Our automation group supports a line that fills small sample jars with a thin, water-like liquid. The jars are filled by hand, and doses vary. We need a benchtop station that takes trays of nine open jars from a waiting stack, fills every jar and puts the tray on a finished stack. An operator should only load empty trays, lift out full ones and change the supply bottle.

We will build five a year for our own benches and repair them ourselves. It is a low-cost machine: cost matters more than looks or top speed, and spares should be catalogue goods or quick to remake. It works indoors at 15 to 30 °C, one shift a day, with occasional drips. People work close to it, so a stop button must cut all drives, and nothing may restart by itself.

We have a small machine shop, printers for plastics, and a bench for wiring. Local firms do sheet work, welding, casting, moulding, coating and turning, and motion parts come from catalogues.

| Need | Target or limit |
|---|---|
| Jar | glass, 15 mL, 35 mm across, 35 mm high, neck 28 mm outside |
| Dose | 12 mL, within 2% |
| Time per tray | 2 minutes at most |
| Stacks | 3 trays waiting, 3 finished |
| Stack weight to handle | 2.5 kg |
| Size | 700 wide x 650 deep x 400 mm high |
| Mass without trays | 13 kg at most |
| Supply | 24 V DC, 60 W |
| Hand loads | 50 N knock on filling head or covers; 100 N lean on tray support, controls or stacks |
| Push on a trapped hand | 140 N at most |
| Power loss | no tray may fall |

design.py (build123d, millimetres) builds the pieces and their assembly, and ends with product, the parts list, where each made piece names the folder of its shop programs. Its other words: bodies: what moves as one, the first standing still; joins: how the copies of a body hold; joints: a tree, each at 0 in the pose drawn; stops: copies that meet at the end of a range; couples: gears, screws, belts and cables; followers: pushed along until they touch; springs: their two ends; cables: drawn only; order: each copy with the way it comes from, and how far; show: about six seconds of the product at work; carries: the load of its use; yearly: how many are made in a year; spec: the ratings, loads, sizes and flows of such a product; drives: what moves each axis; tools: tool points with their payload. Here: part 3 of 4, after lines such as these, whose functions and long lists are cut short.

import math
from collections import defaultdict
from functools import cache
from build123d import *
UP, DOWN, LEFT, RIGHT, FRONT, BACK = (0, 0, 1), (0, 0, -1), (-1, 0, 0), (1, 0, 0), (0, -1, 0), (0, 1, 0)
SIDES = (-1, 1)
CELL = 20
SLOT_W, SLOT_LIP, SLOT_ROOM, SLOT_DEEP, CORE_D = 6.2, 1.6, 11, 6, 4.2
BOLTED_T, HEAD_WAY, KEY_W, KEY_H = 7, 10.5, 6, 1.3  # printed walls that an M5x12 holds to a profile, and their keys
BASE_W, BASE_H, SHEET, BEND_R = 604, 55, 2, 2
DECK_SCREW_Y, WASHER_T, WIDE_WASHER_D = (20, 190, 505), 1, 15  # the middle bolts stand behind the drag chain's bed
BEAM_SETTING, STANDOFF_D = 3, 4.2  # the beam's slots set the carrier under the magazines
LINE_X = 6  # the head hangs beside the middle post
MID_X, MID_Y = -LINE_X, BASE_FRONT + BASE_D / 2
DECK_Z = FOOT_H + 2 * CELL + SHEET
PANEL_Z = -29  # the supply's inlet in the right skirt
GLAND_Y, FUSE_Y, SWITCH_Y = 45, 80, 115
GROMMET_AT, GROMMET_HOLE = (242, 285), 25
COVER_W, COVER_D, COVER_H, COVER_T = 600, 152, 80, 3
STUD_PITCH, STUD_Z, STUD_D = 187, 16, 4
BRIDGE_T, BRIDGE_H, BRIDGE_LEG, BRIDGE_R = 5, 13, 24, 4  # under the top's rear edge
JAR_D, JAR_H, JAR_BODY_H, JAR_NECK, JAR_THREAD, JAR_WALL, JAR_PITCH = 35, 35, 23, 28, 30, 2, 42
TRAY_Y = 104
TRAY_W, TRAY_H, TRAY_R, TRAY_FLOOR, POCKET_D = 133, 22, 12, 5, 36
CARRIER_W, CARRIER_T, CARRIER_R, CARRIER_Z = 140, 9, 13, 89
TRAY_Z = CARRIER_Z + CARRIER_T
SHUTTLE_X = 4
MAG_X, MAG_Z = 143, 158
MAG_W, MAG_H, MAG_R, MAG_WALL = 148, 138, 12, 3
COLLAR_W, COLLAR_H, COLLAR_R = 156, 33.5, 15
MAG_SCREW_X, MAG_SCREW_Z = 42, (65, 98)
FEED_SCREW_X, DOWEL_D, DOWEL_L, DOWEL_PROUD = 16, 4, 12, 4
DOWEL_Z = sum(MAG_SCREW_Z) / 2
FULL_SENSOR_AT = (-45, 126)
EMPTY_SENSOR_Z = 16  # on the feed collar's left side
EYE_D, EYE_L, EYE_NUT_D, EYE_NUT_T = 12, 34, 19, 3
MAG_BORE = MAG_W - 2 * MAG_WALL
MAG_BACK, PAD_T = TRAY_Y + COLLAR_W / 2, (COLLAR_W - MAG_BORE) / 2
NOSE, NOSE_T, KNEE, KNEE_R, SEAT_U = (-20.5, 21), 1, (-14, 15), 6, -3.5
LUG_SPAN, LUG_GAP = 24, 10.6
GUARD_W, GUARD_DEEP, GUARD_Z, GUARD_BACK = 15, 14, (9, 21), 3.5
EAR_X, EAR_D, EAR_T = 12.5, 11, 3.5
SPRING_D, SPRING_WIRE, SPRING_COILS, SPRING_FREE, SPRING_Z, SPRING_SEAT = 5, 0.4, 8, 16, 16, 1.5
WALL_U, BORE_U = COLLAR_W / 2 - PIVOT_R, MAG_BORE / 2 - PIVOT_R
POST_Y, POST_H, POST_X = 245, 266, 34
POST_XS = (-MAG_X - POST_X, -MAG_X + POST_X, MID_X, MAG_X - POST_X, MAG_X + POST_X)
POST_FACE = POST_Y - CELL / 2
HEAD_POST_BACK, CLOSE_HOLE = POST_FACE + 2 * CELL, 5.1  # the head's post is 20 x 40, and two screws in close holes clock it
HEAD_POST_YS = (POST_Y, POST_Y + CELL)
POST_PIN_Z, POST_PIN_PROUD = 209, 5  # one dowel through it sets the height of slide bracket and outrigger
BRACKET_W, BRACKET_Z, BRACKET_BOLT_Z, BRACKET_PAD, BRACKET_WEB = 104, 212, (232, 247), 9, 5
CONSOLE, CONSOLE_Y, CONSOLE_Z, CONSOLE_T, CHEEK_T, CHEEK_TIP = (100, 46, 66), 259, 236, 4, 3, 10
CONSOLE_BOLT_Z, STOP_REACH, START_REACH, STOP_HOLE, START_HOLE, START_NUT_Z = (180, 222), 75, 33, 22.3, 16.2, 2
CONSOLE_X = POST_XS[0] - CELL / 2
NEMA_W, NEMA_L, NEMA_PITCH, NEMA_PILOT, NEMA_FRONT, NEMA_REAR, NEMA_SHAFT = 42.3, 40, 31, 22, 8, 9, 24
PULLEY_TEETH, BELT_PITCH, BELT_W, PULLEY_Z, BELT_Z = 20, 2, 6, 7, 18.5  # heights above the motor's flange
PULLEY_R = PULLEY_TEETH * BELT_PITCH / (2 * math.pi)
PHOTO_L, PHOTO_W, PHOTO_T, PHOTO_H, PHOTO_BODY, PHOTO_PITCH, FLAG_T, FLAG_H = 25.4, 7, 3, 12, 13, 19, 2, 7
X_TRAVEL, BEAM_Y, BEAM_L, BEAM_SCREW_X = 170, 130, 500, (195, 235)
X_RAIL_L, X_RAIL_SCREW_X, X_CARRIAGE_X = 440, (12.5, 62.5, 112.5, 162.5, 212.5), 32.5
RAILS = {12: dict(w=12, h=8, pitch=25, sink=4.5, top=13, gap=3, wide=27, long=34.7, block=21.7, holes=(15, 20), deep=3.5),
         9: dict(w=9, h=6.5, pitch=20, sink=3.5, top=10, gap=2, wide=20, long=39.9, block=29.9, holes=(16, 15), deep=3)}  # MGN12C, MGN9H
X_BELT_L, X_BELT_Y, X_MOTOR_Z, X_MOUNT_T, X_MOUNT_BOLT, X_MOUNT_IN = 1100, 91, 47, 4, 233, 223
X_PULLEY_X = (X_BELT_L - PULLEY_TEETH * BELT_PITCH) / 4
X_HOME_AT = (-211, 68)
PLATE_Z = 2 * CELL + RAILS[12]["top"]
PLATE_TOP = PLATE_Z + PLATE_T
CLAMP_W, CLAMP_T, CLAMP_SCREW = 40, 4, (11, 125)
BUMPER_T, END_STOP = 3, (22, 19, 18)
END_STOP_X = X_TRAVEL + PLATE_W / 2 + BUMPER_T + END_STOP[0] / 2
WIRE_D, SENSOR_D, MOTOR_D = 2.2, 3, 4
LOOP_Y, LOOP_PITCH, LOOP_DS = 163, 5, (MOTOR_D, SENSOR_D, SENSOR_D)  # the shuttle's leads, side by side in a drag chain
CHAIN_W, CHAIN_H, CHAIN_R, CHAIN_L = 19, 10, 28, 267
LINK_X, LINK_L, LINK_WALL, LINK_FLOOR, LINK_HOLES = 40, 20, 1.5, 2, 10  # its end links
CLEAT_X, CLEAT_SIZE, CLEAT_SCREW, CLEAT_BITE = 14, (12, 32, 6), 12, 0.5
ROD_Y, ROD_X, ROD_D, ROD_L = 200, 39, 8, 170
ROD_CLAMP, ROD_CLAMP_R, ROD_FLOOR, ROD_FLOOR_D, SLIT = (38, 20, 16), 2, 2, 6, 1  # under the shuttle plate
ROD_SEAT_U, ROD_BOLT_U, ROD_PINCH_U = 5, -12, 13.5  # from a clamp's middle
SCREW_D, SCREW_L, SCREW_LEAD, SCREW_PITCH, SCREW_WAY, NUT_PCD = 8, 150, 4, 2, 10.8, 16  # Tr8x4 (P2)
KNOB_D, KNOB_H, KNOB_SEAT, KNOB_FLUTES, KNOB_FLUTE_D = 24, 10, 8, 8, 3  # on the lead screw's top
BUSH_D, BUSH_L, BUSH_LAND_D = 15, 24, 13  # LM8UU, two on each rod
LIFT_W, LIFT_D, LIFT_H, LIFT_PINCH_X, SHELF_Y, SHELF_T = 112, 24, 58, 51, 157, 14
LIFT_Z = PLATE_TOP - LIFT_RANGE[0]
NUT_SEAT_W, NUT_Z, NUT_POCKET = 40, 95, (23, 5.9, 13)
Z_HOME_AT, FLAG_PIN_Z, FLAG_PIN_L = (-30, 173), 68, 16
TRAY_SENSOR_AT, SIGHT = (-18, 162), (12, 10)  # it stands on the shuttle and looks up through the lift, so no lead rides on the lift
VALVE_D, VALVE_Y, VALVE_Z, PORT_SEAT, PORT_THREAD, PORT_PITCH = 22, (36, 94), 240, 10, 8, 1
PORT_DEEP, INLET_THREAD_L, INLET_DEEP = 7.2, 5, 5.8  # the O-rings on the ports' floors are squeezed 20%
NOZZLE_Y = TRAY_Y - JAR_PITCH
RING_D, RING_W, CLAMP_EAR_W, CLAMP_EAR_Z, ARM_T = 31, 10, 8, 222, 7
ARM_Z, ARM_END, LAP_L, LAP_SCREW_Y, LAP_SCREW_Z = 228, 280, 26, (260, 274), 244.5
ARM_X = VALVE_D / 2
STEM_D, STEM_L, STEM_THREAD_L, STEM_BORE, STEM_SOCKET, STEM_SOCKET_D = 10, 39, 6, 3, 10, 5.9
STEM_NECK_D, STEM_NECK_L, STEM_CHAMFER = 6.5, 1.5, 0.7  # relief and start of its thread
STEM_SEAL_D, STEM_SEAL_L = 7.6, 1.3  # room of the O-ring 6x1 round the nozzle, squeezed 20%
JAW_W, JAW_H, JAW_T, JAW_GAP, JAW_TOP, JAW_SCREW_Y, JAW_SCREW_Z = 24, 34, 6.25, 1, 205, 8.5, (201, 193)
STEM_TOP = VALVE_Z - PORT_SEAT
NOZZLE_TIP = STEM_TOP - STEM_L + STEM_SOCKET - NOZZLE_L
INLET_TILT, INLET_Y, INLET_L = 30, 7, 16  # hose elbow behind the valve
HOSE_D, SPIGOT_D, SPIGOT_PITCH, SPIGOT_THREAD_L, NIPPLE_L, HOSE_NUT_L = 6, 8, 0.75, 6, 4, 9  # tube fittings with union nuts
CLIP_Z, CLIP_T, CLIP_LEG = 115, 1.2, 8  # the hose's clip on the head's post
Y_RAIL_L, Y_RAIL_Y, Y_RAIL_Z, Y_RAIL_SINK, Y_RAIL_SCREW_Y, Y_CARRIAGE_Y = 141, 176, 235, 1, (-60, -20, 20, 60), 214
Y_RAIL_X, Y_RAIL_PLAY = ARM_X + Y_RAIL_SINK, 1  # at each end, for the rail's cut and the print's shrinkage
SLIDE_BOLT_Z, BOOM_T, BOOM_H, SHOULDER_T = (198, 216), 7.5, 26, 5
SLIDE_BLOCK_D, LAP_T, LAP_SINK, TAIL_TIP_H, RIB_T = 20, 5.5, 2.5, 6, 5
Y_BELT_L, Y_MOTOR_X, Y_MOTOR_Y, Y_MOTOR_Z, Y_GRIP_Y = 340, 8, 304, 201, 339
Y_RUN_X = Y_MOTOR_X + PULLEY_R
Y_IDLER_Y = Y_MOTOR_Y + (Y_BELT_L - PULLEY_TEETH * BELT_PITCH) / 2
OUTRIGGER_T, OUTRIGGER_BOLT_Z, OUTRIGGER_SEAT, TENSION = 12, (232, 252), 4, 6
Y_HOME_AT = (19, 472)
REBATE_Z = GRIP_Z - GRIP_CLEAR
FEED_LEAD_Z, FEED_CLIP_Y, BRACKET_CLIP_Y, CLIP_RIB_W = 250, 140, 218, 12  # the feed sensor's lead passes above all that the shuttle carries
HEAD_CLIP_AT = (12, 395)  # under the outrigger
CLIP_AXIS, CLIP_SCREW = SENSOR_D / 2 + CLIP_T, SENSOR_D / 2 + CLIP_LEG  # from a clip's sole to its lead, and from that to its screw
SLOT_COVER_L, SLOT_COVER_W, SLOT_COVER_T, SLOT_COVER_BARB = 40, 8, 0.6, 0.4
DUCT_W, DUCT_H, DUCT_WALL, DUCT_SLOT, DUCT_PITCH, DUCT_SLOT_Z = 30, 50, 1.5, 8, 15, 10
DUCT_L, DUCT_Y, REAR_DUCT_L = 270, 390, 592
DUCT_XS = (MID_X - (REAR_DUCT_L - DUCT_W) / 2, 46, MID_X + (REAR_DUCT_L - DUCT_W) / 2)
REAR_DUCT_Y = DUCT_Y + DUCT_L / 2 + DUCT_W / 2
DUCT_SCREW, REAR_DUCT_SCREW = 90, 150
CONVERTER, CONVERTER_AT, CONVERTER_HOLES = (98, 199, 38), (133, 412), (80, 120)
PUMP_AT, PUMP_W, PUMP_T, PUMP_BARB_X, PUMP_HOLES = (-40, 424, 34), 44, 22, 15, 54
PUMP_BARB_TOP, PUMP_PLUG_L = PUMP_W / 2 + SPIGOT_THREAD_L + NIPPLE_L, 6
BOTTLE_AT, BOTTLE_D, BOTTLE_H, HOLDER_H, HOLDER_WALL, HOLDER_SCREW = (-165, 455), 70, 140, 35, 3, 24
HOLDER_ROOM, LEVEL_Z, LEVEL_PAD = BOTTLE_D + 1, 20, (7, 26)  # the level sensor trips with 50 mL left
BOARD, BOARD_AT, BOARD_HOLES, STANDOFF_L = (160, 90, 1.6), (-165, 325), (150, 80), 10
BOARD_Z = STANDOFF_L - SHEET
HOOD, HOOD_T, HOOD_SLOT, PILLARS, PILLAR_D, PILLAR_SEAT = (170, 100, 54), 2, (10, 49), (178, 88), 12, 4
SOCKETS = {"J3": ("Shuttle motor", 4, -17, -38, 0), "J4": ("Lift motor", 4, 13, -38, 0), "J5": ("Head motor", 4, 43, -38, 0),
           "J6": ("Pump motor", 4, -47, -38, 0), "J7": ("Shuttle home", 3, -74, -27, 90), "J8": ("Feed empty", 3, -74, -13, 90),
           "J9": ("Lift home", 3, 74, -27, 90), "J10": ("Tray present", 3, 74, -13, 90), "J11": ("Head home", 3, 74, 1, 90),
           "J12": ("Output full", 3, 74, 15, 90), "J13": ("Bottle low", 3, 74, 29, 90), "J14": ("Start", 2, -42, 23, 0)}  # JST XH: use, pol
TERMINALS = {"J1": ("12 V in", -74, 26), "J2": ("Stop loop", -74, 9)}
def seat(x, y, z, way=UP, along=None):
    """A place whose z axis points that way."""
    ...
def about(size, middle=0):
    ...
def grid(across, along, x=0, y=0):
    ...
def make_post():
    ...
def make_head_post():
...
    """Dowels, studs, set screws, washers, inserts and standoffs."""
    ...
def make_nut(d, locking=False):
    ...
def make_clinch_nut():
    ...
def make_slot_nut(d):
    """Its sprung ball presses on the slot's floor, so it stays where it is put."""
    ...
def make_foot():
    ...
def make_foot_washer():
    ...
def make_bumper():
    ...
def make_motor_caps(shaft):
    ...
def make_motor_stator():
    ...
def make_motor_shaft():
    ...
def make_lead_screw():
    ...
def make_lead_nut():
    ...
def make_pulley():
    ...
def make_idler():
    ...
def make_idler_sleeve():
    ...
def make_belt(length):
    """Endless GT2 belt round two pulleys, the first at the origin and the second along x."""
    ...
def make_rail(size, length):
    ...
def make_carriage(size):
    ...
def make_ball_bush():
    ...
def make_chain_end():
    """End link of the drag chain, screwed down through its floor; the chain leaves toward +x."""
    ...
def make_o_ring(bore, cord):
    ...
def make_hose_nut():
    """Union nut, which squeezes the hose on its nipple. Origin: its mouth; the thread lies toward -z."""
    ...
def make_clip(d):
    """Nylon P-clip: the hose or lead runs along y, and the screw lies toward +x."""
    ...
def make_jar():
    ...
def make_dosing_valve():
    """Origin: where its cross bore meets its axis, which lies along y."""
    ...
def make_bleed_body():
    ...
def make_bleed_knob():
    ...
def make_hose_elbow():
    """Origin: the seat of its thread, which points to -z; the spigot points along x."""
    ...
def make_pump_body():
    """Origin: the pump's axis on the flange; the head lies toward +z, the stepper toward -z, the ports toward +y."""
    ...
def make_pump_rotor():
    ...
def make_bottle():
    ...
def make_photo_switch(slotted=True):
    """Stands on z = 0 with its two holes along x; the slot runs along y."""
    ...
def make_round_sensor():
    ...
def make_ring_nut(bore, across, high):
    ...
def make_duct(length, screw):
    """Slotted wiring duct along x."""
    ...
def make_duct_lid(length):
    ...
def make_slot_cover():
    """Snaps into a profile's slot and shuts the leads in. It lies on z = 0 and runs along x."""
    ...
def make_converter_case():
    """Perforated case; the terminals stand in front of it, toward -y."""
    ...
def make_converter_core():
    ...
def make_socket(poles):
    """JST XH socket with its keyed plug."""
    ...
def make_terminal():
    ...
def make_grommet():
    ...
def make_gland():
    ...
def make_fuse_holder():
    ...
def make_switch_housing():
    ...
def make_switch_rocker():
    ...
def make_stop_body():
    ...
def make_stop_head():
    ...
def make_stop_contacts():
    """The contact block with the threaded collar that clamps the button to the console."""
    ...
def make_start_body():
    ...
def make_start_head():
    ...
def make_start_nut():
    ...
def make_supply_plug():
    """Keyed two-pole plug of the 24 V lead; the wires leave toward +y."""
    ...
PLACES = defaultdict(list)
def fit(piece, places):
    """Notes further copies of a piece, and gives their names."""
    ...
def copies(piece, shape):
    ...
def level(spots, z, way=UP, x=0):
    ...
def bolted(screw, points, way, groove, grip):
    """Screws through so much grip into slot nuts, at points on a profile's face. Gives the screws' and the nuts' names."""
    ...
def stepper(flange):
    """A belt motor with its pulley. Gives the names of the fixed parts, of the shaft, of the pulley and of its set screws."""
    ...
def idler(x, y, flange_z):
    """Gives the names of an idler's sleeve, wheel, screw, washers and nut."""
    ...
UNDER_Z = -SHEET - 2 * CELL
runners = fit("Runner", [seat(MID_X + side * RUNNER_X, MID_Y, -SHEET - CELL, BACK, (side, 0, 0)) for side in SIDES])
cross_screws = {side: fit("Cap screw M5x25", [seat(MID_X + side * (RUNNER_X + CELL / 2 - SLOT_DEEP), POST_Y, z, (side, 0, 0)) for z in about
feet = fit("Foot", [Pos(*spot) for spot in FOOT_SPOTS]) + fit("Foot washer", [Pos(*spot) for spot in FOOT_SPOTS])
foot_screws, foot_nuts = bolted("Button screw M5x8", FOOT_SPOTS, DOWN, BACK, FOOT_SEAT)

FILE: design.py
deck_screws, deck_nuts = bolted("Button screw M5x8", [(x, y, -SHEET) for x, y in DECK_BOLTS], UP, BACK, SHEET + WASHER_T)
deck_washers = fit("Washer M5", level(DECK_BOLTS, 0))
posts = fit("Post", [Pos(x, POST_Y, 0) for x in MAG_POST_XS]) + ["Head post-1"]
post_screws = fit("Cap screw M5x45", [seat(x, POST_Y, UNDER_Z + SLOT_DEEP, DOWN) for x in POST_XS])
HEEL = seat(MID_X, HEAD_POST_YS[1], -SHEET, DOWN)
heel_washer, heel_screw = fit("Washer M5", [HEEL]), fit("Button screw M5x12", [HEEL * Pos(0, 0, WASHER_T)])
console_screws, console_nuts = bolted("Button screw M5x12", [(CONSOLE_X, POST_Y, z) for z in CONSOLE_BOLT_Z], LEFT, UP, BOLTED_T)
STOP, START = (Pos(CONSOLE_X - reach, CONSOLE_Y, CONSOLE_Z) for reach in (STOP_REACH, START_REACH))
brace_screws, brace_nuts = bolted("Button screw M5x12", [(x, POST_FACE, z) for x, z in BRACE_ENDS], FRONT, UP, BOLTED_T)
BRACE = seat(BRACE_ENDS[0][0], POST_FACE, BRACE_ENDS[0][1], FRONT, (BRACE_ENDS[1][0] - BRACE_ENDS[0][0], 0, BRACE_ENDS[1][1] - BRACE_ENDS[0][1]))

# Cover
cover_brackets = fit("Cover bracket", [Pos(x, COVER_T, 0) for x in STUD_XS])
studs = fit("Stud M4x10", [seat(x, COVER_T + SHEET, STUD_Z, FRONT) for x in STUD_XS])
bracket_screws = fit("Tapping screw 3.5x9.5", level(ANGLE_SCREWS, SHEET))
cover_ends = fit("Cover end", [seat(x, 0, 0, RIGHT) for x in (MID_X - COVER_W / 2, MID_X + COVER_W / 2 - COVER_T)])
cover_nuts = fit("Nut M4", [seat(x, 0, STUD_Z, FRONT) for x in STUD_XS])

# Shuttle axis
BEAM_TOP, BEAM_FACE = 2 * CELL, BEAM_Y - CELL / 2
beam_screws, beam_nuts = bolted("Button screw M5x8", [(x, y, 0) for x, y in BEAM_BOLTS], DOWN, RIGHT, SHEET + WASHER_T)
beam_washers = fit("Washer M5", level(BEAM_BOLTS, -SHEET, DOWN))
rail_screws, rail_nuts = bolted("Cap screw M3x8", [(side * x, BEAM_Y, BEAM_TOP) for side in SIDES for x in X_RAIL_SCREW_X], UP, RIGHT, RAILS[12]["h"] - RAILS[12]["sink"])
x_carriages = fit("Shuttle carriage", [Pos(SHUTTLE_X + side * X_CARRIAGE_X, BEAM_Y, BEAM_TOP) for side in SIDES])
end_stops = fit("End stop", [Pos(side * END_STOP_X, BEAM_Y, BEAM_TOP) for side in SIDES])
bumpers = fit("Bumper", [seat(side * (END_STOP_X - END_STOP[0] / 2), BEAM_Y, PLATE_Z - 1, (side, 0, 0)) for side in SIDES])
stop_screws, stop_nuts = bolted("Button screw M5x12", [(side * END_STOP_X, BEAM_Y, BEAM_TOP) for side in SIDES], UP, RIGHT, BOLTED_T)
mount_screws, mount_nuts = bolted("Button screw M5x12", [(side * X_MOUNT_BOLT, BEAM_FACE, z) for side in SIDES for z in about(CELL, CELL)], FRONT, RIGHT, BOLTED_T)
bridge_screws, bridge_nuts = bolted("Button screw M5x10", [(x, BEAM_FACE + CELL, z) for x, z in BRIDGE_BOLTS], BACK, RIGHT, BRIDGE_T)
X_MOTOR = Pos(-X_PULLEY_X, X_BELT_Y, X_MOTOR_Z)
x_motor, x_shaft, x_pulley, x_set_screws = stepper(X_MOTOR)
x_motor_screws = fit("Cap screw M3x8", level(grid(NEMA_PITCH, NEMA_PITCH, -X_PULLEY_X, X_BELT_Y), X_MOTOR_Z + X_MOUNT_T))
x_sleeve, x_idler, x_idler_screw, x_washers, x_idler_nut = idler(X_PULLEY_X, X_BELT_Y, X_MOTOR_Z)
x_home = fit("Home switch", [seat(*X_HOME_AT, X_MOTOR_Z + X_MOUNT_T, UP, BACK)])
x_home_screws = fit("Tapping screw 2.9x9.5", level([(X_HOME_AT[0], y) for y in about(PHOTO_PITCH, X_HOME_AT[1])], X_MOTOR_Z + X_MOUNT_T + PHOTO_T))

# Shuttle
Z_MOTOR = Pos(SHUTTLE_X, ROD_Y, PLATE_Z)
carriage_screws = fit("Cap screw M3x8", level(CARRIAGE_SCREWS, PLATE_TOP, x=SHUTTLE_X))
z_motor_screws = fit("Cap screw M3x8", level(LIFT_MOTOR_SCREWS, PLATE_TOP, x=SHUTTLE_X))
x_clamp_screws = fit("Cap screw M3x8", level(CLAMP_SCREWS, PLATE_TOP + CLAMP_T, x=SHUTTLE_X))
z_home = fit("Home switch", level([Z_HOME_AT], PLATE_TOP, x=SHUTTLE_X))
z_home_screws = fit("Cap screw M3x8", level(Z_HOME_SCREWS, PLATE_TOP + PHOTO_T, x=SHUTTLE_X))
ROD_CLAMPS = [Location((SHUTTLE_X + side * ROD_X, ROD_Y, PLATE_Z - ROD_CLAMP[2]), -90 * side) * Pos(-ROD_SEAT_U, 0, 0) for side in SIDES]
rod_clamps = fit("Rod clamp", ROD_CLAMPS)
rod_clamp_screws = fit("Cap screw M5x16", level(ROD_CLAMP_BOLTS, PLATE_TOP, x=SHUTTLE_X))
rods = fit("Guide rod", [place * Pos(ROD_SEAT_U, 0, ROD_FLOOR) for place in ROD_CLAMPS])
rod_pinch_screws = fit("Cap screw M4x20", [place * seat(ROD_PINCH_U, ROD_CLAMP[1] / 2, ROD_CLAMP[2] / 2, BACK) for place in ROD_CLAMPS])
tray_sensor = fit("Tray sensor", level([TRAY_SENSOR_AT], PLATE_TOP, x=SHUTTLE_X))
tray_sensor_screws = fit("Cap screw M3x8", level(TRAY_SENSOR_SCREWS, PLATE_TOP + PHOTO_T, x=SHUTTLE_X))
CHAIN_ENDS = ((0, 0), (SHUTTLE_X, PLATE_TOP))  # on the deck and on the shuttle
deck_cleat, shuttle_cleat = (fit("Cable cleat", [Pos(x + CLEAT_X, LOOP_Y, z)]) for x, z in CHAIN_ENDS)
deck_cleat_screws = fit("Tapping screw 3.5x13", level(CLEAT_SCREWS, CLEAT_SIZE[2]))
shuttle_cleat_screws = fit("Cap screw M3x10", level(CLEAT_SCREWS, PLATE_TOP + CLEAT_SIZE[2], x=SHUTTLE_X))
deck_link, shuttle_link = (fit("Drag chain end", [Pos(x + LINK_X, LOOP_Y, z)]) for x, z in CHAIN_ENDS)
deck_link_screws, shuttle_link_screws = (fit("Sunk screw M3x10", level(LINK_SCREWS, z + LINK_FLOOR - 0.14, x=x)) for x, z in CHAIN_ENDS)
deck_link_nuts = fit("Lock nut M3", level(LINK_SCREWS, -SHEET, DOWN))

# Lift
bushes = fit("Ball bush", [Pos(SHUTTLE_X + side * ROD_X, ROD_Y, LIFT_Z + z) for z in (0, LIFT_H - BUSH_L) for side in SIDES])
bush_screws = fit("Cap screw M3x30", [seat(SHUTTLE_X + x, ROD_Y - LIFT_D / 2, LIFT_Z + z, FRONT) for x, z in LIFT_PINCHES])
bush_nuts = fit("Lock nut M3", [seat(SHUTTLE_X + x, ROD_Y + LIFT_D / 2, LIFT_Z + z, BACK) for x, z in LIFT_PINCHES])
nut_screws = fit("Cap screw M3x30", [Pos(SHUTTLE_X + x, ROD_Y + y, NUT_Z + 3.5) for x, y in NUT_SCREWS])
nut_nuts = fit("Lock nut M3", [seat(SHUTTLE_X + x, ROD_Y + y, LIFT_Z + NUT_POCKET[2], DOWN, (x, y, 0)) for x, y in NUT_SCREWS])
carrier_inserts = fit("Insert M4", level(TONGUE_SCREWS, CARRIER_Z, x=SHUTTLE_X))
carrier_screws = fit("Sunk screw M4x16", level(TONGUE_SCREWS, TRAY_Z - 0.22, x=SHUTTLE_X))
jars = fit("Jar", [Pos(SHUTTLE_X + i * JAR_PITCH, TRAY_Y + j * JAR_PITCH, TRAY_Z + TRAY_FLOOR) for j in (-1, 0, 1) for i in (-1, 0, 1)])

# Head and its slide
VALVE = Pos(0, NOZZLE_Y, VALVE_Z)
INLET_WAY = (-math.cos(math.radians(INLET_TILT)), 0, math.sin(math.radians(INLET_TILT)))
INLET = Vector(0, VALVE_Y[1] + INLET_Y, VALVE_Z) + Vector(INLET_WAY) * INLET_L
inlet_nut = fit("Hose nut", [seat(*INLET, INLET_WAY)])
CLIP_REACH = HOSE_D / 2 + CLIP_LEG
CLIP = seat(MID_X - CELL / 2, HEAD_POST_YS[1] + CLIP_REACH, CLIP_Z, LEFT, FRONT)
clip_screw, clip_nut = bolted("Pan screw M4x8", [(CLIP * Pos(CLIP_REACH, 0, 0)).position], LEFT, UP, 2 * CLIP_T)
slide_screws, slide_nuts = bolted("Button screw M5x12", [(MID_X, POST_FACE, z) for z in SLIDE_BOLT_Z], FRONT, UP, BOLTED_T)
outrigger_screws, outrigger_nuts = bolted("Button screw M5x12", [(MID_X, HEAD_POST_BACK, z) for z in OUTRIGGER_BOLT_Z], BACK, UP, BOLTED_T)
post_pin = fit("Dowel 4x50", [seat(MID_X, POST_FACE - POST_PIN_PROUD, POST_PIN_Z, BACK)])
Y_MOTOR = Pos(Y_MOTOR_X, Y_MOTOR_Y, Y_MOTOR_Z)
y_motor, y_shaft, y_pulley, y_set_screws = stepper(Y_MOTOR * Rot(0, 0, 180))

y_motor_screws = fit("Cap screw M3x8", level(grid(NEMA_PITCH, NEMA_PITCH, Y_MOTOR_X, Y_MOTOR_Y), Y_MOTOR_Z + OUTRIGGER_SEAT))
y_sleeve, y_idler, y_idler_screw, y_washers, y_idler_nut = idler(Y_MOTOR_X, Y_IDLER_Y, Y_MOTOR_Z)
y_home = fit("Home switch", level([Y_HOME_AT], REBATE_Z))
y_home_screws = fit("Tapping screw 2.9x9.5", level([(x, Y_HOME_AT[1]) for x in about(PHOTO_PITCH, Y_HOME_AT[0])], REBATE_Z + PHOTO_T))
y_carriage_screws = fit("Cap screw M3x10", [seat(Y_RAIL_X - RAILS[9]["top"] - BOOM_T, y, z, LEFT) for y, z in grid(*RAILS[9]["holes"], Y_CARRIAGE_Y, Y_RAIL_Z)])
y_rail_inserts = fit("Insert M3", [seat(Y_RAIL_X, Y_RAIL_Y + y, Y_RAIL_Z, LEFT) for y in Y_RAIL_SCREW_Y])
y_rail_screws = fit("Cap screw M3x8", [seat(Y_RAIL_X - RAILS[9]["h"] + RAILS[9]["sink"], Y_RAIL_Y + y, Y_RAIL_Z, LEFT) for y in Y_RAIL_SCREW_Y])
lap_screws = fit("Pan screw M3x16", [seat(ARM_X - LAP_T + LAP_SINK, y, LAP_SCREW_Z, LEFT) for y in LAP_SCREW_Y])
lap_nuts = fit("Lock nut M3", [seat(ARM_X + ARM_T, y, LAP_SCREW_Z, RIGHT) for y in LAP_SCREW_Y])
ring_screws = fit("Pan screw M3x25", [seat(0, y, CLAMP_EAR_Z - 0.5, LEFT) for y in RING_YS])
ring_nuts = fit("Lock nut M3", [seat(ARM_X + ARM_T, y, CLAMP_EAR_Z - 0.5, RIGHT) for y in RING_YS])
jaws = fit("Nozzle jaw", [Location((0, NOZZLE_Y, JAW_TOP), turn) for turn in (0, 180)])
JAW_SCREWS = [(NOZZLE_Y + side * JAW_SCREW_Y, z) for side in SIDES for z in JAW_SCREW_Z]
jaw_screws = fit("Brass screw M3x30", [seat(-JAW_GAP / 2 - JAW_T, y, z, LEFT) for y, z in JAW_SCREWS])
jaw_nuts = fit("Lock nut M3", [seat(JAW_GAP / 2 + JAW_T, y, z, RIGHT) for y, z in JAW_SCREWS])
port_seals = fit("O-ring 4x1.5", [VALVE * Pos(0, 0, side * (PORT_SEAT - (STEM_THREAD_L + PORT_DEEP) / 2)) for side in SIDES])
inlet_seal = fit("O-ring 3x1", [seat(0, VALVE_Y[1] - (INLET_THREAD_L + INLET_DEEP) / 2, VALVE_Z, BACK)])
nozzle_seal = fit("O-ring 6x1", [Pos(0, NOZZLE_Y, STEM_TOP - STEM_L + STEM_SEAL_L / 2)])

# Magazines
FEED, OUTPUT = (Pos(side * MAG_X, TRAY_Y, MAG_Z) for side in SIDES)
magazine_brackets = fit("Magazine bracket", [Pos(side * MAG_X, MAG_BACK, BRACKET_Z) for side in SIDES])
hanger_screws, hanger_nuts = bolted("Button screw M5x12", [(x, POST_FACE, z) for x in MAG_POST_XS for z in BRACKET_BOLT_Z], FRONT, UP, BOLTED_T)
dowels = fit("Dowel 4x12", [seat(mag * MAG_X + side * MAG_SCREW_X, MAG_BACK - DOWEL_PROUD, MAG_Z + DOWEL_Z, BACK) for mag in SIDES for side in SIDES])
FEED_SCREWS, OUTPUT_SCREWS = ([(mag * MAG_X + side * x, MAG_Z + z) for side in SIDES for z in MAG_SCREW_Z] for mag, x in zip(SIDES, (FEED_SCREW_X, MAG_SCREW_X)))
feed_inserts = fit("Insert M4", [seat(x, MAG_BACK, z, BACK) for x, z in FEED_SCREWS])
feed_screws = fit("Pan screw M4x14", [seat(x, MAG_BACK + BRACKET_PAD, z, BACK) for x, z in FEED_SCREWS])
output_inserts = fit("Insert M4", [seat(x, MAG_BACK, z, FRONT) for x, z in OUTPUT_SCREWS])
output_screws = fit("Button screw M4x12", [seat(x, MAG_BACK - PAD_T, z, FRONT) for x, z in OUTPUT_SCREWS])  # a ball-end driver reaches them through the front slot, 12 degrees off their axis
PIVOTS = [FEED * place for place in FEED_PIVOTS] + [OUTPUT * place for place in OUTPUT_PIVOTS]
PIN_SIDES = [1] * len(FEED_PIVOTS) + [side for _ in SIDES for side in SIDES]  # the pawls' screws go in from the magazine's corners
fingers, guards = fit("Finger", PIVOTS), fit("Spring guard", PIVOTS)
springs = fit("Finger spring", [place * seat(SEAT_U - SPRING_SEAT, 0, SPRING_Z, RIGHT) for place in PIVOTS])
pivot_screws = fit("Pan screw M3x30", [place * seat(0, side * LUG_SPAN / 2, 0, (0, side, 0)) for place, side in zip(PIVOTS, PIN_SIDES)])
pivot_nuts = fit("Lock nut M3", [place * seat(0, -side * LUG_SPAN / 2, 0, (0, -side, 0)) for place, side in zip(PIVOTS, PIN_SIDES)])
guard_screws = [fit("Tapping screw 2.9x9.5", [place * seat(WALL_U + EAR_T, side * EAR_X, sum(GUARD_Z) / 2, RIGHT) for side in SIDES]) for place in PIVOTS]
FEED_SENSOR = FEED * seat(-COLLAR_W / 2 - PHOTO_T, 0, EMPTY_SENSOR_Z, RIGHT, UP)
feed_sensor = fit("Tray sensor", [FEED_SENSOR])
feed_sensor_screws = fit("Tapping screw 2.9x9.5", [FEED_SENSOR * seat(x, 0, 0, DOWN) for x in about(PHOTO_PITCH)])
FULL_SENSOR = OUTPUT * seat(FULL_SENSOR_AT[0], MAG_BORE / 2 - EYE_NUT_T, FULL_SENSOR_AT[1], BACK)
full_nuts = fit("Sensor nut", [FULL_SENSOR, FULL_SENSOR * Pos(0, 0, EYE_NUT_T + MAG_WALL)])

# The lift's knob
KNOB = Z_MOTOR * Location((0, 0, SCREW_L), -90)
knob_insert, knob_screw = (fit(name, [KNOB * seat(KNOB_D / 2, 0, KNOB_SCREW_Z, RIGHT)]) for name in ("Insert M3", "Set screw M3x8"))

# Clips of the leads, and covers of the slots in which they come down
LEAD_CLIPS = [seat(-MAG_X - CLIP_RIB_X, FEED_CLIP_Y, FEED_LEAD_Z, LEFT, DOWN), seat(-MAG_X - BRACKET_W / 2, BRACKET_CLIP_Y, FEED_LEAD_Z, LEFT, DOWN),
              seat(*HEAD_CLIP_AT, Y_MOTOR_Z, DOWN, LEFT)]
lead_clips = fit("Lead clip", LEAD_CLIPS)
lead_clip_screws = fit("Tapping screw 3.5x9.5", [clip * Pos(CLIP_SCREW, 0, 2 * CLIP_T) for clip in LEAD_CLIPS])
COVERED = [(post, way, fit("Slot cover", [seat(x, y, z, way, UP) * Pos(0, 0, CELL / 2) for z in zs])) for post, x, y, way, zs in (
    (posts[0], POST_XS[0], POST_Y, LEFT, (35, 85)), (posts[0], POST_XS[0], POST_Y, BACK, (70, 150)), (posts[2], POST_XS[3], POST_Y, BACK, (30, 95, 160)),
    (posts[4], MID_X, HEAD_POST_YS[1], BACK, (55,)), (posts[4], MID_X, HEAD_POST_YS[1], RIGHT, (50,)))]

# Rear deck and right skirt
DUCTS = [Location((x, DUCT_Y, 0), 90) for x in DUCT_XS]
ducts, duct_lids = fit("Duct", DUCTS) + ["Rear duct-1"], fit("Duct lid", DUCTS) + ["Rear duct lid-1"]
duct_screws = fit("Tapping screw 3.5x9.5", level(DUCT_SCREWS, DUCT_WALL))
converter_screws = fit("Pan screw M3x5", level(CONVERTER_SCREWS, -SHEET, DOWN))
PUMP = seat(*PUMP_AT, FRONT)
pump_bracket_screws = fit("Tapping screw 3.5x9.5", level(PUMP_SCREWS, SHEET))
pump_screws = fit("Cap screw M3x10", [PUMP * Pos(x, 0, 3) for x in about(PUMP_HOLES)])
pump_nuts = fit("Lock nut M3", [PUMP * seat(x, 0, -SHEET, DOWN) for x in about(PUMP_HOLES)])
BARBS = [(PUMP * Pos(side * PUMP_BARB_X, PUMP_BARB_TOP, PUMP_T / 2)).position for side in SIDES]
port_nuts = fit("Hose nut", [Pos(tip) for tip in BARBS])
LEVEL_SENSOR = seat(BOTTLE_AT[0] - HOLDER_ROOM / 2, BOTTLE_AT[1], LEVEL_Z, LEFT)
level_nuts = fit("Sensor nut", [LEVEL_SENSOR, LEVEL_SENSOR * Pos(0, 0, LEVEL_PAD[0])])
hood_screws = fit("Sunk screw M3x10", level(HOOD_SCREWS, PILLAR_SEAT - 0.64))
hood_nuts = fit("Clinch nut M3", level(HOOD_SCREWS, -SHEET, DOWN))
holder_screws = fit("Tapping screw 3.5x9.5", level(HOLDER_SCREWS, HOLDER_WALL - 0.5))
standoffs = fit("Standoff M3x10", level(STANDOFFS, -SHEET))
BOARD_TOP = BOARD_Z + BOARD[2]
board_screws = fit("Pan screw M3x8", level(STANDOFFS, BOARD_TOP))
sockets = {ref: fit(f"Socket {poles} pole", [Location((BOARD_AT[0] + x, BOARD_AT[1] + y, BOARD_TOP), turn)])[0] for ref, (_, poles, x, y, turn) in SOCKETS.items()}
terminals = fit("Terminal block", [Location((BOARD_AT[0] + x, BOARD_AT[1] + y, BOARD_TOP), -90) for _, x, y in TERMINALS.values()])
SKIRT_X = MID_X + BASE_W / 2
GLAND, FUSE, SWITCH = (seat(SKIRT_X, y, PANEL_Z, RIGHT) for y in (GLAND_Y, FUSE_Y, SWITCH_Y))
BEHIND_SKIRT = seat(0, 0, -SHEET, DOWN)
panel_nuts = fit("Panel nut M12", [GLAND * BEHIND_SKIRT, FUSE * BEHIND_SKIRT])
PLUG = Location((256, -126, -DECK_Z), -30)

if __name__ == "__main__":
    assembly = Compound(children=[
        Pos(MID_X, MID_Y, 0) * make_base(),  # Base-1
        *copies("Runner", make_runner()),  # Runner
        seat(MID_X, POST_Y, -SHEET - CELL, RIGHT) * make_cross_beam(),  # Cross beam-1
        *copies("Foot", make_foot()),  # Foot
        *copies("Foot washer", make_foot_washer()),  # Foot washer
        *copies("Post", make_post()),  # Post
        Pos(MID_X, POST_FACE + CELL, 0) * make_head_post(),  # Head post-1
        BRACE * make_brace(),  # Brace-1
        Pos(CONSOLE_X, CONSOLE_Y, CONSOLE_Z) * make_console(),  # Console-1
        seat(MID_X, COVER_T, 0, FRONT) * make_cover_front(),  # Cover front-1
        Pos(MID_X, 0, COVER_H - COVER_T) * make_cover_top(),  # Cover top-1
        *copies("Cover end", make_cover_end()),  # Cover end
        *copies("Cover bracket", make_cover_bracket()),  # Cover bracket
        seat(0, BEAM_FACE + CELL + BRIDGE_T, 0, FRONT) * make_cover_bridge(),  # Cover bridge-1
        seat(0, BEAM_Y, CELL, RIGHT) * make_beam(),  # Beam-1
        Pos(0, BEAM_Y, BEAM_TOP) * make_rail(12, X_RAIL_L),  # Shuttle rail-1
        *copies("Shuttle carriage", make_carriage(12)),  # Shuttle carriage
        *copies("End stop", make_end_stop()),  # End stop
        *copies("Bumper", make_bumper()),  # Bumper
        X_MOTOR * make_shuttle_motor_mount(),  # Shuttle motor mount-1
        Pos(X_PULLEY_X, X_BELT_Y, X_MOTOR_Z) * make_shuttle_idler_mount(),  # Shuttle idler mount-1
        *copies("Stepper caps", make_motor_caps(5)),  # Stepper caps
        *copies("Stepper stator", make_motor_stator()),  # Stepper stator
        *copies("Stepper shaft", make_motor_shaft()),  # Stepper shaft
        *copies("Pulley", make_pulley()),  # Pulley
        *copies("Idler", make_idler()),  # Idler
        *copies("Idler sleeve", make_idler_sleeve()),  # Idler sleeve
        X_MOTOR * Pos(0, 0, BELT_Z) * make_belt(X_BELT_L),  # Shuttle belt-1
        Z_MOTOR * make_shuttle_plate(),  # Shuttle plate-1
        Pos(SHUTTLE_X, X_BELT_Y + PULLEY_R, PLATE_TOP) * make_shuttle_belt_clamp(),  # Shuttle belt clamp-1
        *copies("Cable cleat", make_cable_cleat()),  # Cable cleat
        *copies("Drag chain end", make_chain_end()),  # Drag chain end
        Z_MOTOR * Rot(0, 0, -90) * make_motor_caps(SCREW_D),  # Lift motor caps-1
        Z_MOTOR * make_motor_stator(),  # Lift motor stator-1
        Z_MOTOR * make_lead_screw(),  # Lead screw-1
        Pos(SHUTTLE_X, ROD_Y, NUT_Z) * make_lead_nut(),  # Lead nut-1
        KNOB * make_lift_knob(),  # Lift knob-1
        *copies("Rod clamp", make_rod_clamp()),  # Rod clamp
        *copies("Guide rod", make_guide_rod()),  # Guide rod
        *copies("Ball bush", make_ball_bush()),  # Ball bush
        Pos(SHUTTLE_X, ROD_Y, LIFT_Z) * make_lift_arm(),  # Lift arm-1
        Pos(SHUTTLE_X + Z_HOME_AT[0], Z_HOME_AT[1], FLAG_PIN_Z) * make_pin(3, FLAG_PIN_L),  # Flag pin-1
        *copies("Tray sensor", make_photo_switch(False)),  # Tray sensor
        Pos(SHUTTLE_X, TRAY_Y, CARRIER_Z) * make_carrier(),  # Carrier-1
        Pos(SHUTTLE_X, TRAY_Y, TRAY_Z) * make_tray(),  # Tray-1
        *copies("Jar", make_jar()),  # Jar
        Pos(MID_X, POST_FACE, Y_RAIL_Z) * make_slide_bracket(),  # Slide bracket-1
        Y_MOTOR * make_outrigger(),  # Outrigger-1
        Y_MOTOR * Location((0, 0, BELT_Z), 90) * make_belt(Y_BELT_L),  # Head belt-1
        seat(Y_RAIL_X, Y_CARRIAGE_Y, Y_RAIL_Z, LEFT) * make_carriage(9),  # Head carriage-1
        seat(Y_RAIL_X, Y_RAIL_Y, Y_RAIL_Z, LEFT) * make_rail(9, Y_RAIL_L),  # Head rail-1
        VALVE * make_head_arm(),  # Head arm-1
        Pos(Y_RUN_X, Y_GRIP_Y, ARM_Z) * make_head_belt_clamp(),  # Head belt clamp-1
        VALVE * make_dosing_valve(),  # Dosing valve-1
        VALVE * Pos(0, 0, PORT_SEAT) * make_bleed_body(),  # Bleed body-1
        VALVE * Pos(0, 0, PORT_SEAT) * make_bleed_knob(),  # Bleed knob-1
        seat(0, VALVE_Y[1], VALVE_Z, BACK, INLET_WAY) * make_hose_elbow(),  # Hose elbow-1
        *copies("Hose nut", make_hose_nut()),  # Hose nut
        CLIP * make_clip(HOSE_D),  # Hose clip-1
        *copies("Lead clip", make_clip(SENSOR_D)),  # Lead clip
        *copies("Slot cover", make_slot_cover()),  # Slot cover
        Pos(0, NOZZLE_Y, STEM_TOP) * make_outlet_stem(),  # Outlet stem-1
        Pos(0, NOZZLE_Y, NOZZLE_TIP) * make_nozzle(),  # Nozzle-1
        *copies("O-ring 3x1", make_o_ring(3, 1)),  # O-ring 3x1
        *copies("O-ring 4x1.5", make_o_ring(4, 1.5)),  # O-ring 4x1.5
        *copies("O-ring 6x1", make_o_ring(6, 1)),  # O-ring 6x1
        *copies("Nozzle jaw", make_nozzle_jaw()),  # Nozzle jaw
        *copies("Magazine bracket", make_magazine_bracket()),  # Magazine bracket
        FEED * make_feed_magazine(),  # Feed magazine-1
        OUTPUT * make_output_magazine(),  # Output magazine-1
        *copies("Finger", make_finger()),  # Finger
        *copies("Spring guard", make_spring_guard()),  # Spring guard
        *copies("Finger spring", make_finger_spring()),  # Finger spring
        FULL_SENSOR * make_round_sensor(),  # Stack sensor-1
        LEVEL_SENSOR * make_round_sensor(),  # Level sensor-1
        *copies("Sensor nut", make_ring_nut(EYE_D, EYE_NUT_D, EYE_NUT_T)),  # Sensor nut
        *copies("Home switch", make_photo_switch()),  # Home switch
        *copies("Duct", make_duct(DUCT_L, DUCT_SCREW)),  # Duct
        *copies("Duct lid", make_duct_lid(DUCT_L)),  # Duct lid
        Pos(MID_X, REAR_DUCT_Y, 0) * make_duct(REAR_DUCT_L, REAR_DUCT_SCREW),  # Rear duct-1
        Pos(MID_X, REAR_DUCT_Y, 0) * make_duct_lid(REAR_DUCT_L),  # Rear duct lid-1
        Pos(*CONVERTER_AT) * make_converter_case(),  # Converter case-1
        Pos(*CONVERTER_AT) * make_converter_core(),  # Converter core-1
        Pos(*PUMP_AT[:2]) * make_pump_bracket(),  # Pump bracket-1
        PUMP * make_pump_body(),  # Pump body-1
        PUMP * make_pump_rotor(),  # Pump rotor-1
        Pos(*BOTTLE_AT) * make_bottle_holder(),  # Bottle holder-1
        Pos(*BOTTLE_AT, 2 * HOLDER_WALL) * make_bottle(),  # Bottle-1
        Pos(*BOARD_AT, BOARD_Z) * make_controller_board(),  # Controller board-1
        Pos(*BOARD_AT) * make_hood(),  # Hood-1
        *copies("Socket 2 pole", make_socket(2)),  # Socket 2 pole
        *copies("Socket 3 pole", make_socket(3)),  # Socket 3 pole
        *copies("Socket 4 pole", make_socket(4)),  # Socket 4 pole
        *copies("Terminal block", make_terminal()),  # Terminal block
        Pos(*GROMMET_AT) * make_grommet(),  # Grommet-1
        GLAND * make_gland(),  # Gland-1
        FUSE * make_fuse_holder(),  # Fuse holder-1
        *copies("Panel nut M12", make_ring_nut(12, 18, 5)),  # Panel nut M12
        SWITCH * make_switch_housing(),  # Switch housing-1
        SWITCH * Location((0, 0, 1), (0, -10, 0)) * make_switch_rocker(),  # Switch rocker-1
        STOP * make_stop_body(),  # Stop button body-1
        STOP * make_stop_head(),  # Stop button head-1
        STOP * make_stop_contacts(),  # Stop button contacts-1
        START * make_start_body(),  # Start button body-1
        START * make_start_head(),  # Start button head-1
        START * Pos(0, 0, START_NUT_Z - CONSOLE_T) * make_start_nut(),  # Start button nut-1
        PLUG * make_supply_plug(),  # Supply plug-1
        *copies("Button screw M4x12", make_screw("button", 4, 12)),  # Button screw M4x12
        *copies("Button screw M5x8", make_screw("button", 5, 8)),  # Button screw M5x8
        *copies("Button screw M5x10", make_screw("button", 5, 10)),  # Button screw M5x10
        *copies("Button screw M5x12", make_screw("button", 5, 12)),  # Button screw M5x12
        *copies("Button screw M5x35", make_screw("button", 5, 35)),  # Button screw M5x35
        *copies("Cap screw M3x8", make_screw("cap", 3, 8)),  # Cap screw M3x8
        *copies("Cap screw M3x10", make_screw("cap", 3, 10)),  # Cap screw M3x10
        *copies("Cap screw M3x30", make_screw("cap", 3, 30)),  # Cap screw M3x30
        *copies("Cap screw M4x20", make_screw("cap", 4, 20)),  # Cap screw M4x20
        *copies("Cap screw M5x16", make_screw("cap", 5, 16)),  # Cap screw M5x16
        *copies("Cap screw M5x25", make_screw("cap", 5, 25)),  # Cap screw M5x25
        *copies("Cap screw M5x45", make_screw("cap", 5, 45)),  # Cap screw M5x45
        *copies("Pan screw M3x5", make_screw("pan", 3, 5)),  # Pan screw M3x5
        *copies("Pan screw M3x8", make_screw("pan", 3, 8)),  # Pan screw M3x8
        *copies("Pan screw M3x16", make_screw("pan", 3, 16)),  # Pan screw M3x16
        *copies("Pan screw M3x25", make_screw("pan", 3, 25)),  # Pan screw M3x25
        *copies("Pan screw M3x30", make_screw("pan", 3, 30)),  # Pan screw M3x30
        *copies("Brass screw M3x30", make_screw("pan", 3, 30)),  # Brass screw M3x30
        *copies("Pan screw M4x8", make_screw("pan", 4, 8)),  # Pan screw M4x8
        *copies("Pan screw M4x14", make_screw("pan", 4, 14)),  # Pan screw M4x14
        *copies("Sunk screw M3x10", make_sunk_screw(3, 10)),  # Sunk screw M3x10
        *copies("Sunk screw M4x16", make_sunk_screw(4, 16)),  # Sunk screw M4x16
        *copies("Tapping screw 2.9x9.5", make_screw("pan", 2.9, 9.5)),  # Tapping screw 2.9x9.5
        *copies("Tapping screw 3.5x9.5", make_screw("pan", 3.5, 9.5)),  # Tapping screw 3.5x9.5
        *copies("Tapping screw 3.5x13", make_screw("pan", 3.5, 13)),  # Tapping screw 3.5x13
        *copies("Set screw M3x5", make_pin(3, 5, DOWN)),  # Set screw M3x5
        *copies("Set screw M3x8", make_pin(3, 8, DOWN)),  # Set screw M3x8
        *copies("Dowel 4x12", make_pin(DOWEL_D, DOWEL_L)),  # Dowel 4x12
        *copies("Dowel 4x50", make_pin(DOWEL_D, 2 * (CELL + POST_PIN_PROUD))),  # Dowel 4x50
        *copies("Stud M4x10", make_pin(4, 10)),  # Stud M4x10
        *copies("Standoff M3x10", make_pin(STANDOFF_D, STANDOFF_L, UP, 3)),  # Standoff M3x10
        *copies("Clinch nut M3", make_clinch_nut()),  # Clinch nut M3
        *copies("Insert M3", make_pin(4, 4, DOWN, 3)),  # Insert M3
        *copies("Insert M4", make_pin(5, 6, DOWN, 4)),  # Insert M4
        *copies("Washer M5", make_pin(10, WASHER_T, UP, 5.3)),  # Washer M5
        *copies("Wide washer", make_pin(WIDE_WASHER_D, WASHER_T, UP, 5.3)),  # Wide washer
        *copies("Nut M4", make_nut(4)),  # Nut M4
        *copies("Lock nut M3", make_nut(3, True)),  # Lock nut M3
        *copies("Lock nut M5", make_nut(5, True)),  # Lock nut M5
        *copies("Slot nut M3", make_slot_nut(3)),  # Slot nut M3
        *copies("Slot nut M4", make_slot_nut(4)),  # Slot nut M4
        *copies("Slot nut M5", make_slot_nut(5)),  # Slot nut M5
    ])
    assembly.move(Pos(LINE_X, 0, DECK_Z))


# What the product is and does

def at(x, y, z):
    """From machine coordinates to the floor's."""
    return [x + LINE_X, y, z + DECK_Z]


def point(place, x=0, y=0, z=0):
    return at(*(place * Pos(x, y, z)).position)


def heading(place, x, y, z):
    return list((place * Pos(x, y, z)).position - place.position)


def put(names, way=UP, travel=60):
    return {"put": list(names), "from": list(way), "travel": travel}


def made(folder, material, finish, **more):
    return {"folder": folder, "material": material, "finish": finish, **more}


def bought(name, material, finish, grams, *threads, **more):
    return {"bought": name, "material": material, "finish": finish, "grams": grams, **({"threads": list(threads)} if threads else {}), **more}


def thread(d, pitch, start, end, male=False):
    return {"male": male, "d": d, "pitch": pitch, "from": list(start), "to": list(end)}


def m3_holes(spots, top, deep):
    return [thread(3, 0.5, (x, y, top), (x, y, top - deep)) for x, y in spots]


GREY = "#a9adab plastic"
PROFILE = ("aluminium 6063-T6", "anodised aluminium")  # the lengths are bought anodised; sawn ends stay bare
PRINTED = ["Brace", "End stop", "Shuttle motor mount", "Shuttle idler mount", "Shuttle belt clamp", "Cable cleat", "Lift arm", "Carrier", "Tray", "Slide bracket",
           "Outrigger", "Head arm", "Head belt clamp", "Nozzle jaw", "Magazine bracket", "Feed magazine", "Output magazine", "Finger", "Spring guard", "Bottle holder", "Console", "Lift knob"]
STANDARDS = {"Button screw": "ISO7380", "Cap screw": "ISO4762", "Pan screw": "ISO7045", "Sunk screw": "ISO10642", "Tapping screw": "TAPPING", "Set screw": "ISO4026",
             "Stud": "STUD", "Standoff": "STANDOFF", "Clinch nut": "CLINCH", "Nut": "ISO4032", "Lock nut": "ISO10511", "Washer": "ISO7089", "O-ring": "ORING", "Dowel": "ISO2338"}  # STUD and STANDOFF are self-clinching
STEPPER = "hybrid stepper motor NEMA 17 with lead socket, 40 long, 1.8 deg, 12 V drive, 1.2 A, 0.42 N m"
LIFT_MOTOR = "hybrid stepper motor NEMA 17 with lead socket, integral two-start lead screw Tr8x4 of 150 and brass nut, 1.2 A"
X_GUIDE = f"profile rail and carriage miniature 12, standard, {X_RAIL_L} long, 2.84 kN"
Y_GUIDE = f"profile rail and carriage miniature 9, long, {Y_RAIL_L} long, 2.55 kN"
IDLER_UNIT = "toothed idler GT2, 20 teeth, 6 mm belt, two ball bearings, bore 5"
PUMP_UNIT = "peristaltic pump with stepper motor NEMA 17, 1.8 deg, 12 V drive, 1.2 A, 0.42 N m, silicone tube, 1.2 mL a turn, ports M8x0.75 for tube 4 x 6"
CONVERTER_UNIT = "enclosed DC-DC converter 24 V to 12 V, 8.5 A, 100 W"
STOP_UNIT = "latching emergency stop, 22 mm panel type with screw terminals, 1 NC, 24 V 10 A"
START_UNIT = "panel push button 16 mm, momentary, flush, 3 A"
SWITCH_UNIT = "snap-in rocker switch KCD1, on-off, 24 V 10 A"
FOOT_UNIT, BLEED_UNIT = "rubber foot 30 x 15, screw hole M5, 21 kg", "bleed screw M8x1 with knob, POM"
NEMA_HOLES = m3_holes(grid(NEMA_PITCH, NEMA_PITCH), 0, 4.5)
EYE_THREAD = thread(EYE_D, 1, (0, 0, 0), (0, 0, EYE_L), True)

pieces = {
    "Base": made("base", "aluminium 5052-H32", "#0a55cd paint"),
    "Runner": made("runner", *PROFILE),
    "Cross beam": made("cross_beam", *PROFILE),
    "Beam": made("beam", *PROFILE),
    "Post": made("post", *PROFILE),
    "Head post": made("head_post", *PROFILE),
    "Cover front": made("cover_front", "acrylic", "#f2f0f6 plastic"),
    "Cover top": made("cover_top", "acrylic", "#f2f0f6 plastic"),
    "Cover end": made("cover_end", "acrylic", "#f2f0f6 plastic"),

    "Cover bracket": made("cover_bracket", "aluminium 5052-H32", "aluminium"),
    "Cover bridge": made("cover_bridge", "aluminium 6061-T6", "aluminium"),
    "Pump bracket": made("pump_bracket", "aluminium 5052-H32", "aluminium"),
    "Shuttle plate": made("shuttle_plate", "aluminium 6061-T6", "aluminium"),
    "Rod clamp": made("rod_clamp", "aluminium 6061-T6", "aluminium"),
    "Guide rod": made("guide_rod", "hardened shaft steel", "ground steel"),
    "Outlet stem": made("outlet_stem", "acetal (POM)", "black plastic", threads=[thread(PORT_THREAD, PORT_PITCH, (0, 0, STEM_NECK_L), (0, 0, STEM_THREAD_L), True)]),
    "Nozzle": made("nozzle", "PTFE", "white plastic"),
    "Finger spring": made("finger_spring", "stainless spring steel 301", "stainless steel"),
    "Controller board": made("controller_board", "FR4", "green"),
    "Hood": made("hood", "PETG", "black plastic"),
    **{name: made(name.lower().replace(" ", "_"), "PETG", GREY) for name in PRINTED},
    **{name: {"bought": f"{STANDARDS[kind]} {size}"} for name in PLACES for kind, _, size in [name.rpartition(" ")] if kind in STANDARDS},
    "Brass screw M3x30": {"bought": "ISO7045 M3x30", "finish": "brass"},
    "Button screw M4x12": {"bought": "ISO7380 M4x12", "finish": "zinc steel"},
    "Insert M3": {"bought": "INSERT M3x4"},
    "Insert M4": {"bought": "INSERT M4x6"},
    "Flag pin": {"bought": f"ISO2338 3x{FLAG_PIN_L}"},
    "Bumper": {"bought": "FOOT 10x3"},
    **{f"Slot nut M{d}": bought(f"slot nut with sprung ball for profile 20, slot 6, M{d}, steel", "mild steel", "zinc steel", grams, thread(d, pitch, (0, 0, 1.3), (0, 0, -3.1)))
       for d, pitch, grams in ((3, 0.5, 2.7), (4, 0.7, 2.5), (5, 0.8, 2.3))},
    "Wide washer": bought("large or penny washer ISO7093 M5, 15 x 1, zinc steel", "mild steel", "zinc steel", 1.2),
    "Foot": bought(FOOT_UNIT, "rubber", "black rubber", 9.9),
    "Foot washer": bought(FOOT_UNIT, "zinc steel", "zinc steel", 0.8),
    "Stepper caps": bought(STEPPER, "die-cast aluminium", "aluminium", 53, *NEMA_HOLES),
    "Stepper stator": bought(STEPPER, "laminated steel", "black paint", 223),
    "Stepper shaft": bought(STEPPER, "stainless steel 303", "ground steel", 4),
    "Lift motor caps": bought(LIFT_MOTOR, "die-cast aluminium", "aluminium", 54, *NEMA_HOLES),
    "Lift motor stator": bought(LIFT_MOTOR, "laminated steel", "black paint", 220),
    "Lead screw": bought(LIFT_MOTOR, "stainless steel 304", "rolled steel", 51, thread(SCREW_D, SCREW_PITCH, (0, 0, 3), (0, 0, SCREW_L), True)),
    "Lead nut": bought(LIFT_MOTOR, "brass", "brass", 14, thread(SCREW_D, SCREW_PITCH, (0, 0, -10), (0, 0, 5))),
    "Pulley": bought("timing pulley GT2, 20 teeth, 6 mm belt, bore 5", "aluminium 6061", "aluminium", 6, thread(3, 0.5, (2.5, 0, 3.5), (8, 0, 3.5)), thread(3, 0.5, (0, 2.5, 3.5), (0, 8, 3.5))),
    "Idler": bought(IDLER_UNIT, "aluminium 6061", "aluminium", 4),
    "Idler sleeve": bought(IDLER_UNIT, "bearing steel", "ground steel", 2),
    "Shuttle belt": bought(f"timing belt round-tooth 2 mm, 6 wide, endless, {X_BELT_L} long, {X_BELT_L // BELT_PITCH} teeth", "rubber", "black rubber", 8, flexible=True),
    "Head belt": bought(f"timing belt round-tooth 2 mm, 6 wide, endless, {Y_BELT_L} long, {Y_BELT_L // BELT_PITCH} teeth", "rubber", "black rubber", 2.5, flexible=True),
    "Shuttle rail": bought(X_GUIDE, "bearing steel", "ground steel", 286),
    "Shuttle carriage": bought(X_GUIDE, "bearing steel", "ground steel", 34, *m3_holes(grid(*RAILS[12]["holes"]), RAILS[12]["top"], RAILS[12]["deep"])),
    "Head rail": bought(Y_GUIDE, "bearing steel", "ground steel", 54),
    "Head carriage": bought(Y_GUIDE, "bearing steel", "ground steel", 26, *m3_holes(grid(*RAILS[9]["holes"]), RAILS[9]["top"], RAILS[9]["deep"])),
    "Ball bush": bought("linear ball bush 8 x 15 x 24, standard, 274 N", "bearing steel", "ground steel", 16),
    "Drag chain end": bought(f"end link of drag chain 7 x 16, R{CHAIN_R}, {CHAIN_L} long, with half of its links", "PA6", "black plastic", 12),
    "Jar": bought("screw-neck glass jar 35 x 35, 15 mL", "glass", "clear", 22, prop=True),
    "Dosing valve": bought("anti-drip check valve 22 x 58, POM, opens at 0.2 bar", "acetal (POM)", "#0a9bf0 plastic", 26, thread(6, 1, (0, VALVE_Y[1] - NOZZLE_Y, 0), (0, VALVE_Y[1] - NOZZLE_Y - INLET_DEEP, 0)),
                           *[thread(PORT_THREAD, PORT_PITCH, (0, 0, side * PORT_SEAT), (0, 0, side * (PORT_SEAT - PORT_DEEP))) for side in SIDES]),
    "Bleed body": bought(BLEED_UNIT, "acetal (POM)", "#0a9bf0 plastic", 1, thread(PORT_THREAD, PORT_PITCH, (0, 0, 0), (0, 0, -STEM_THREAD_L), True),
                         thread(5, 0.8, (0, 0, 6), (0, 0, -1))),
    "Bleed knob": bought(BLEED_UNIT, "acetal (POM)", "#f6f2dc plastic", 3.5, thread(5, 0.8, (0, 0, 6), (0, 0, 1), True)),
    "Hose elbow": bought("swivel elbow M6 with port M8x0.75 for tube 4 x 6, stainless", "stainless steel 316", "stainless steel", 8, thread(6, 1, (0, 0, 0), (0, 0, -INLET_THREAD_L), True),
                         thread(SPIGOT_D, SPIGOT_PITCH, (INLET_L - NIPPLE_L - SPIGOT_THREAD_L, 0, INLET_Y), (INLET_L - NIPPLE_L, 0, INLET_Y), True)),
    "Hose nut": bought("union nut M8x0.75 for tube 4 x 6, stainless", "stainless steel 316", "stainless steel", 3,
                       thread(SPIGOT_D, SPIGOT_PITCH, (0, 0, -HOSE_NUT_L), (0, 0, SPIGOT_THREAD_L + 1 - HOSE_NUT_L))),
    "Hose clip": bought("nylon P-clip 6 mm, 10 wide, M4, black", "PA6", "black plastic", 0.65),
    "Lead clip": bought("nylon P-clip 3 mm, 10 wide, M4, black", "PA6", "black plastic", 0.5),
    "Slot cover": bought(f"snap-in slot cover for profile 20, slot 6, grey, cut {SLOT_COVER_L} long", "PP", "grey plastic", 0.3, flexible=True),
    "Pump body": bought(PUMP_UNIT, "PA6", "black plastic", 320,
                        *[thread(SPIGOT_D, SPIGOT_PITCH, (x, PUMP_W / 2, PUMP_T / 2), (x, PUMP_BARB_TOP - NIPPLE_L, PUMP_T / 2), True) for x in about(2 * PUMP_BARB_X)]),
    "Pump rotor": bought(PUMP_UNIT, "acetal (POM)", "white plastic", 8),
    "Bottle": bought("HDPE bottle 400 mL with a bored cap", "HDPE", "white plastic", 38),
    "Home switch": bought("slotted photo switch 5 V, 5 mm slot, NPN, with lead", "PBT", "black plastic", 2),
    "Tray sensor": bought("reflex photo sensor 5 V, 50 mm reach, NPN, with lead", "PBT", "black plastic", 2),
    "Stack sensor": bought("diffuse photo sensor M12x1 for clear and matt objects, 5 V, NPN, with lead", "PBT", "black plastic", 9, EYE_THREAD),
    "Level sensor": bought("capacitive level sensor M12x1, senses through a plastic wall, 5 V, NPN, with lead", "PBT", "black plastic", 9, EYE_THREAD),
    "Sensor nut": bought("ring nut M12x1, plastic", "PA6", "black plastic", 0.5, thread(EYE_D, 1, (0, 0, 0), (0, 0, EYE_NUT_T))),
    "Duct": bought(f"slotted wiring duct 30 x 50, {DUCT_L} long", "PVC", "#e4e4d8 plastic", 50),
    "Duct lid": bought(f"clip-on lid for wiring duct 30, {DUCT_L} long", "PVC", "#e4e4d8 plastic", 19),
    "Rear duct": bought(f"slotted wiring duct 30 x 50, {REAR_DUCT_L} long", "PVC", "#e4e4d8 plastic", 110),
    "Rear duct lid": bought(f"clip-on lid for wiring duct 30, {REAR_DUCT_L} long", "PVC", "#e4e4d8 plastic", 42),
    "Converter case": bought(CONVERTER_UNIT, "aluminium", "aluminium", 230, *m3_holes(grid(*CONVERTER_HOLES), 4, 4)),
    "Converter core": bought(CONVERTER_UNIT, "FR4", "black plastic", 420),
    **{f"Socket {poles} pole": bought(f"JST XH socket with keyed plug, {poles} poles, 3 A", "PA6", "white plastic", 0.2 * poles) for poles in (2, 3, 4)},
    "Terminal block": bought("pcb screw terminal KF301, two ways at 5.08, 10 A", "PA66", "green plastic", 1.8),
    "Grommet": bought("rubber grommet for a 25 mm hole, 25 x 19, 2 mm panel", "rubber", "black rubber", 3, flexible=True),
    "Gland": bought("nylon cable gland M12x1.5 for a twin lead", "PA6", "black plastic", 4, thread(12, 1.5, (0, 0, 0), (0, 0, -7), True)),
    "Fuse holder": bought("panel fuse holder M12 with fuse 5 x 20, T 2.5 A", "PA6", "black plastic", 6, thread(12, 1.5, (0, 0, 0), (0, 0, -10), True)),
    "Panel nut M12": bought("locknut M12 x 1.5, nylon", "PA6", "black plastic", 1, thread(12, 1.5, (0, 0, 0), (0, 0, 5))),
    "Switch housing": bought(SWITCH_UNIT, "PA66", "black plastic", 3),
    "Switch rocker": bought(SWITCH_UNIT, "PA66", "black plastic", 1),
    "Stop button body": bought(STOP_UNIT, "PA6", "yellow plastic", 14, thread(22, 1.5, (0, 0, -12), (0, 0, -0.5), True)),
    "Stop button head": bought(STOP_UNIT, "PA6", "red plastic", 9),
    "Stop button contacts": bought(STOP_UNIT, "PA6", "grey plastic", 21, thread(22, 1.5, (0, 0, -CONSOLE_T), (0, 0, -14.5))),
    "Start button body": bought(START_UNIT, "stainless steel 304", "stainless steel", 13.7, thread(16, 1, (0, 0, 0), (0, 0, -15), True)),
    "Start button head": bought(START_UNIT, "stainless steel 304", "stainless steel", 2.3),
    "Start button nut": bought(START_UNIT, "nickel brass", "nickel", 2.4, thread(16, 1, (0, 0, -START_NUT_Z), (0, 0, -START_NUT_Z - 3))),
    "Supply plug": bought("keyed two-pole DC plug, 24 V 10 A", "PA6", "black plastic", 5),
}

LATCHES = [f"feed finger {k + 1}" for k in range(len(FEED_PIVOTS))] + [f"output pawl {k + 1}" for k in range(len(OUTPUT_PIVOTS))]
HOLDERS = ["Feed magazine-1"] * len(FEED_PIVOTS) + ["Output magazine-1"] * len(OUTPUT_PIVOTS)
OPENERS = [("Carrier-1", "Tray-1")] * len(FEED_PIVOTS) + [("Tray-1",)] * len(OUTPUT_PIVOTS)
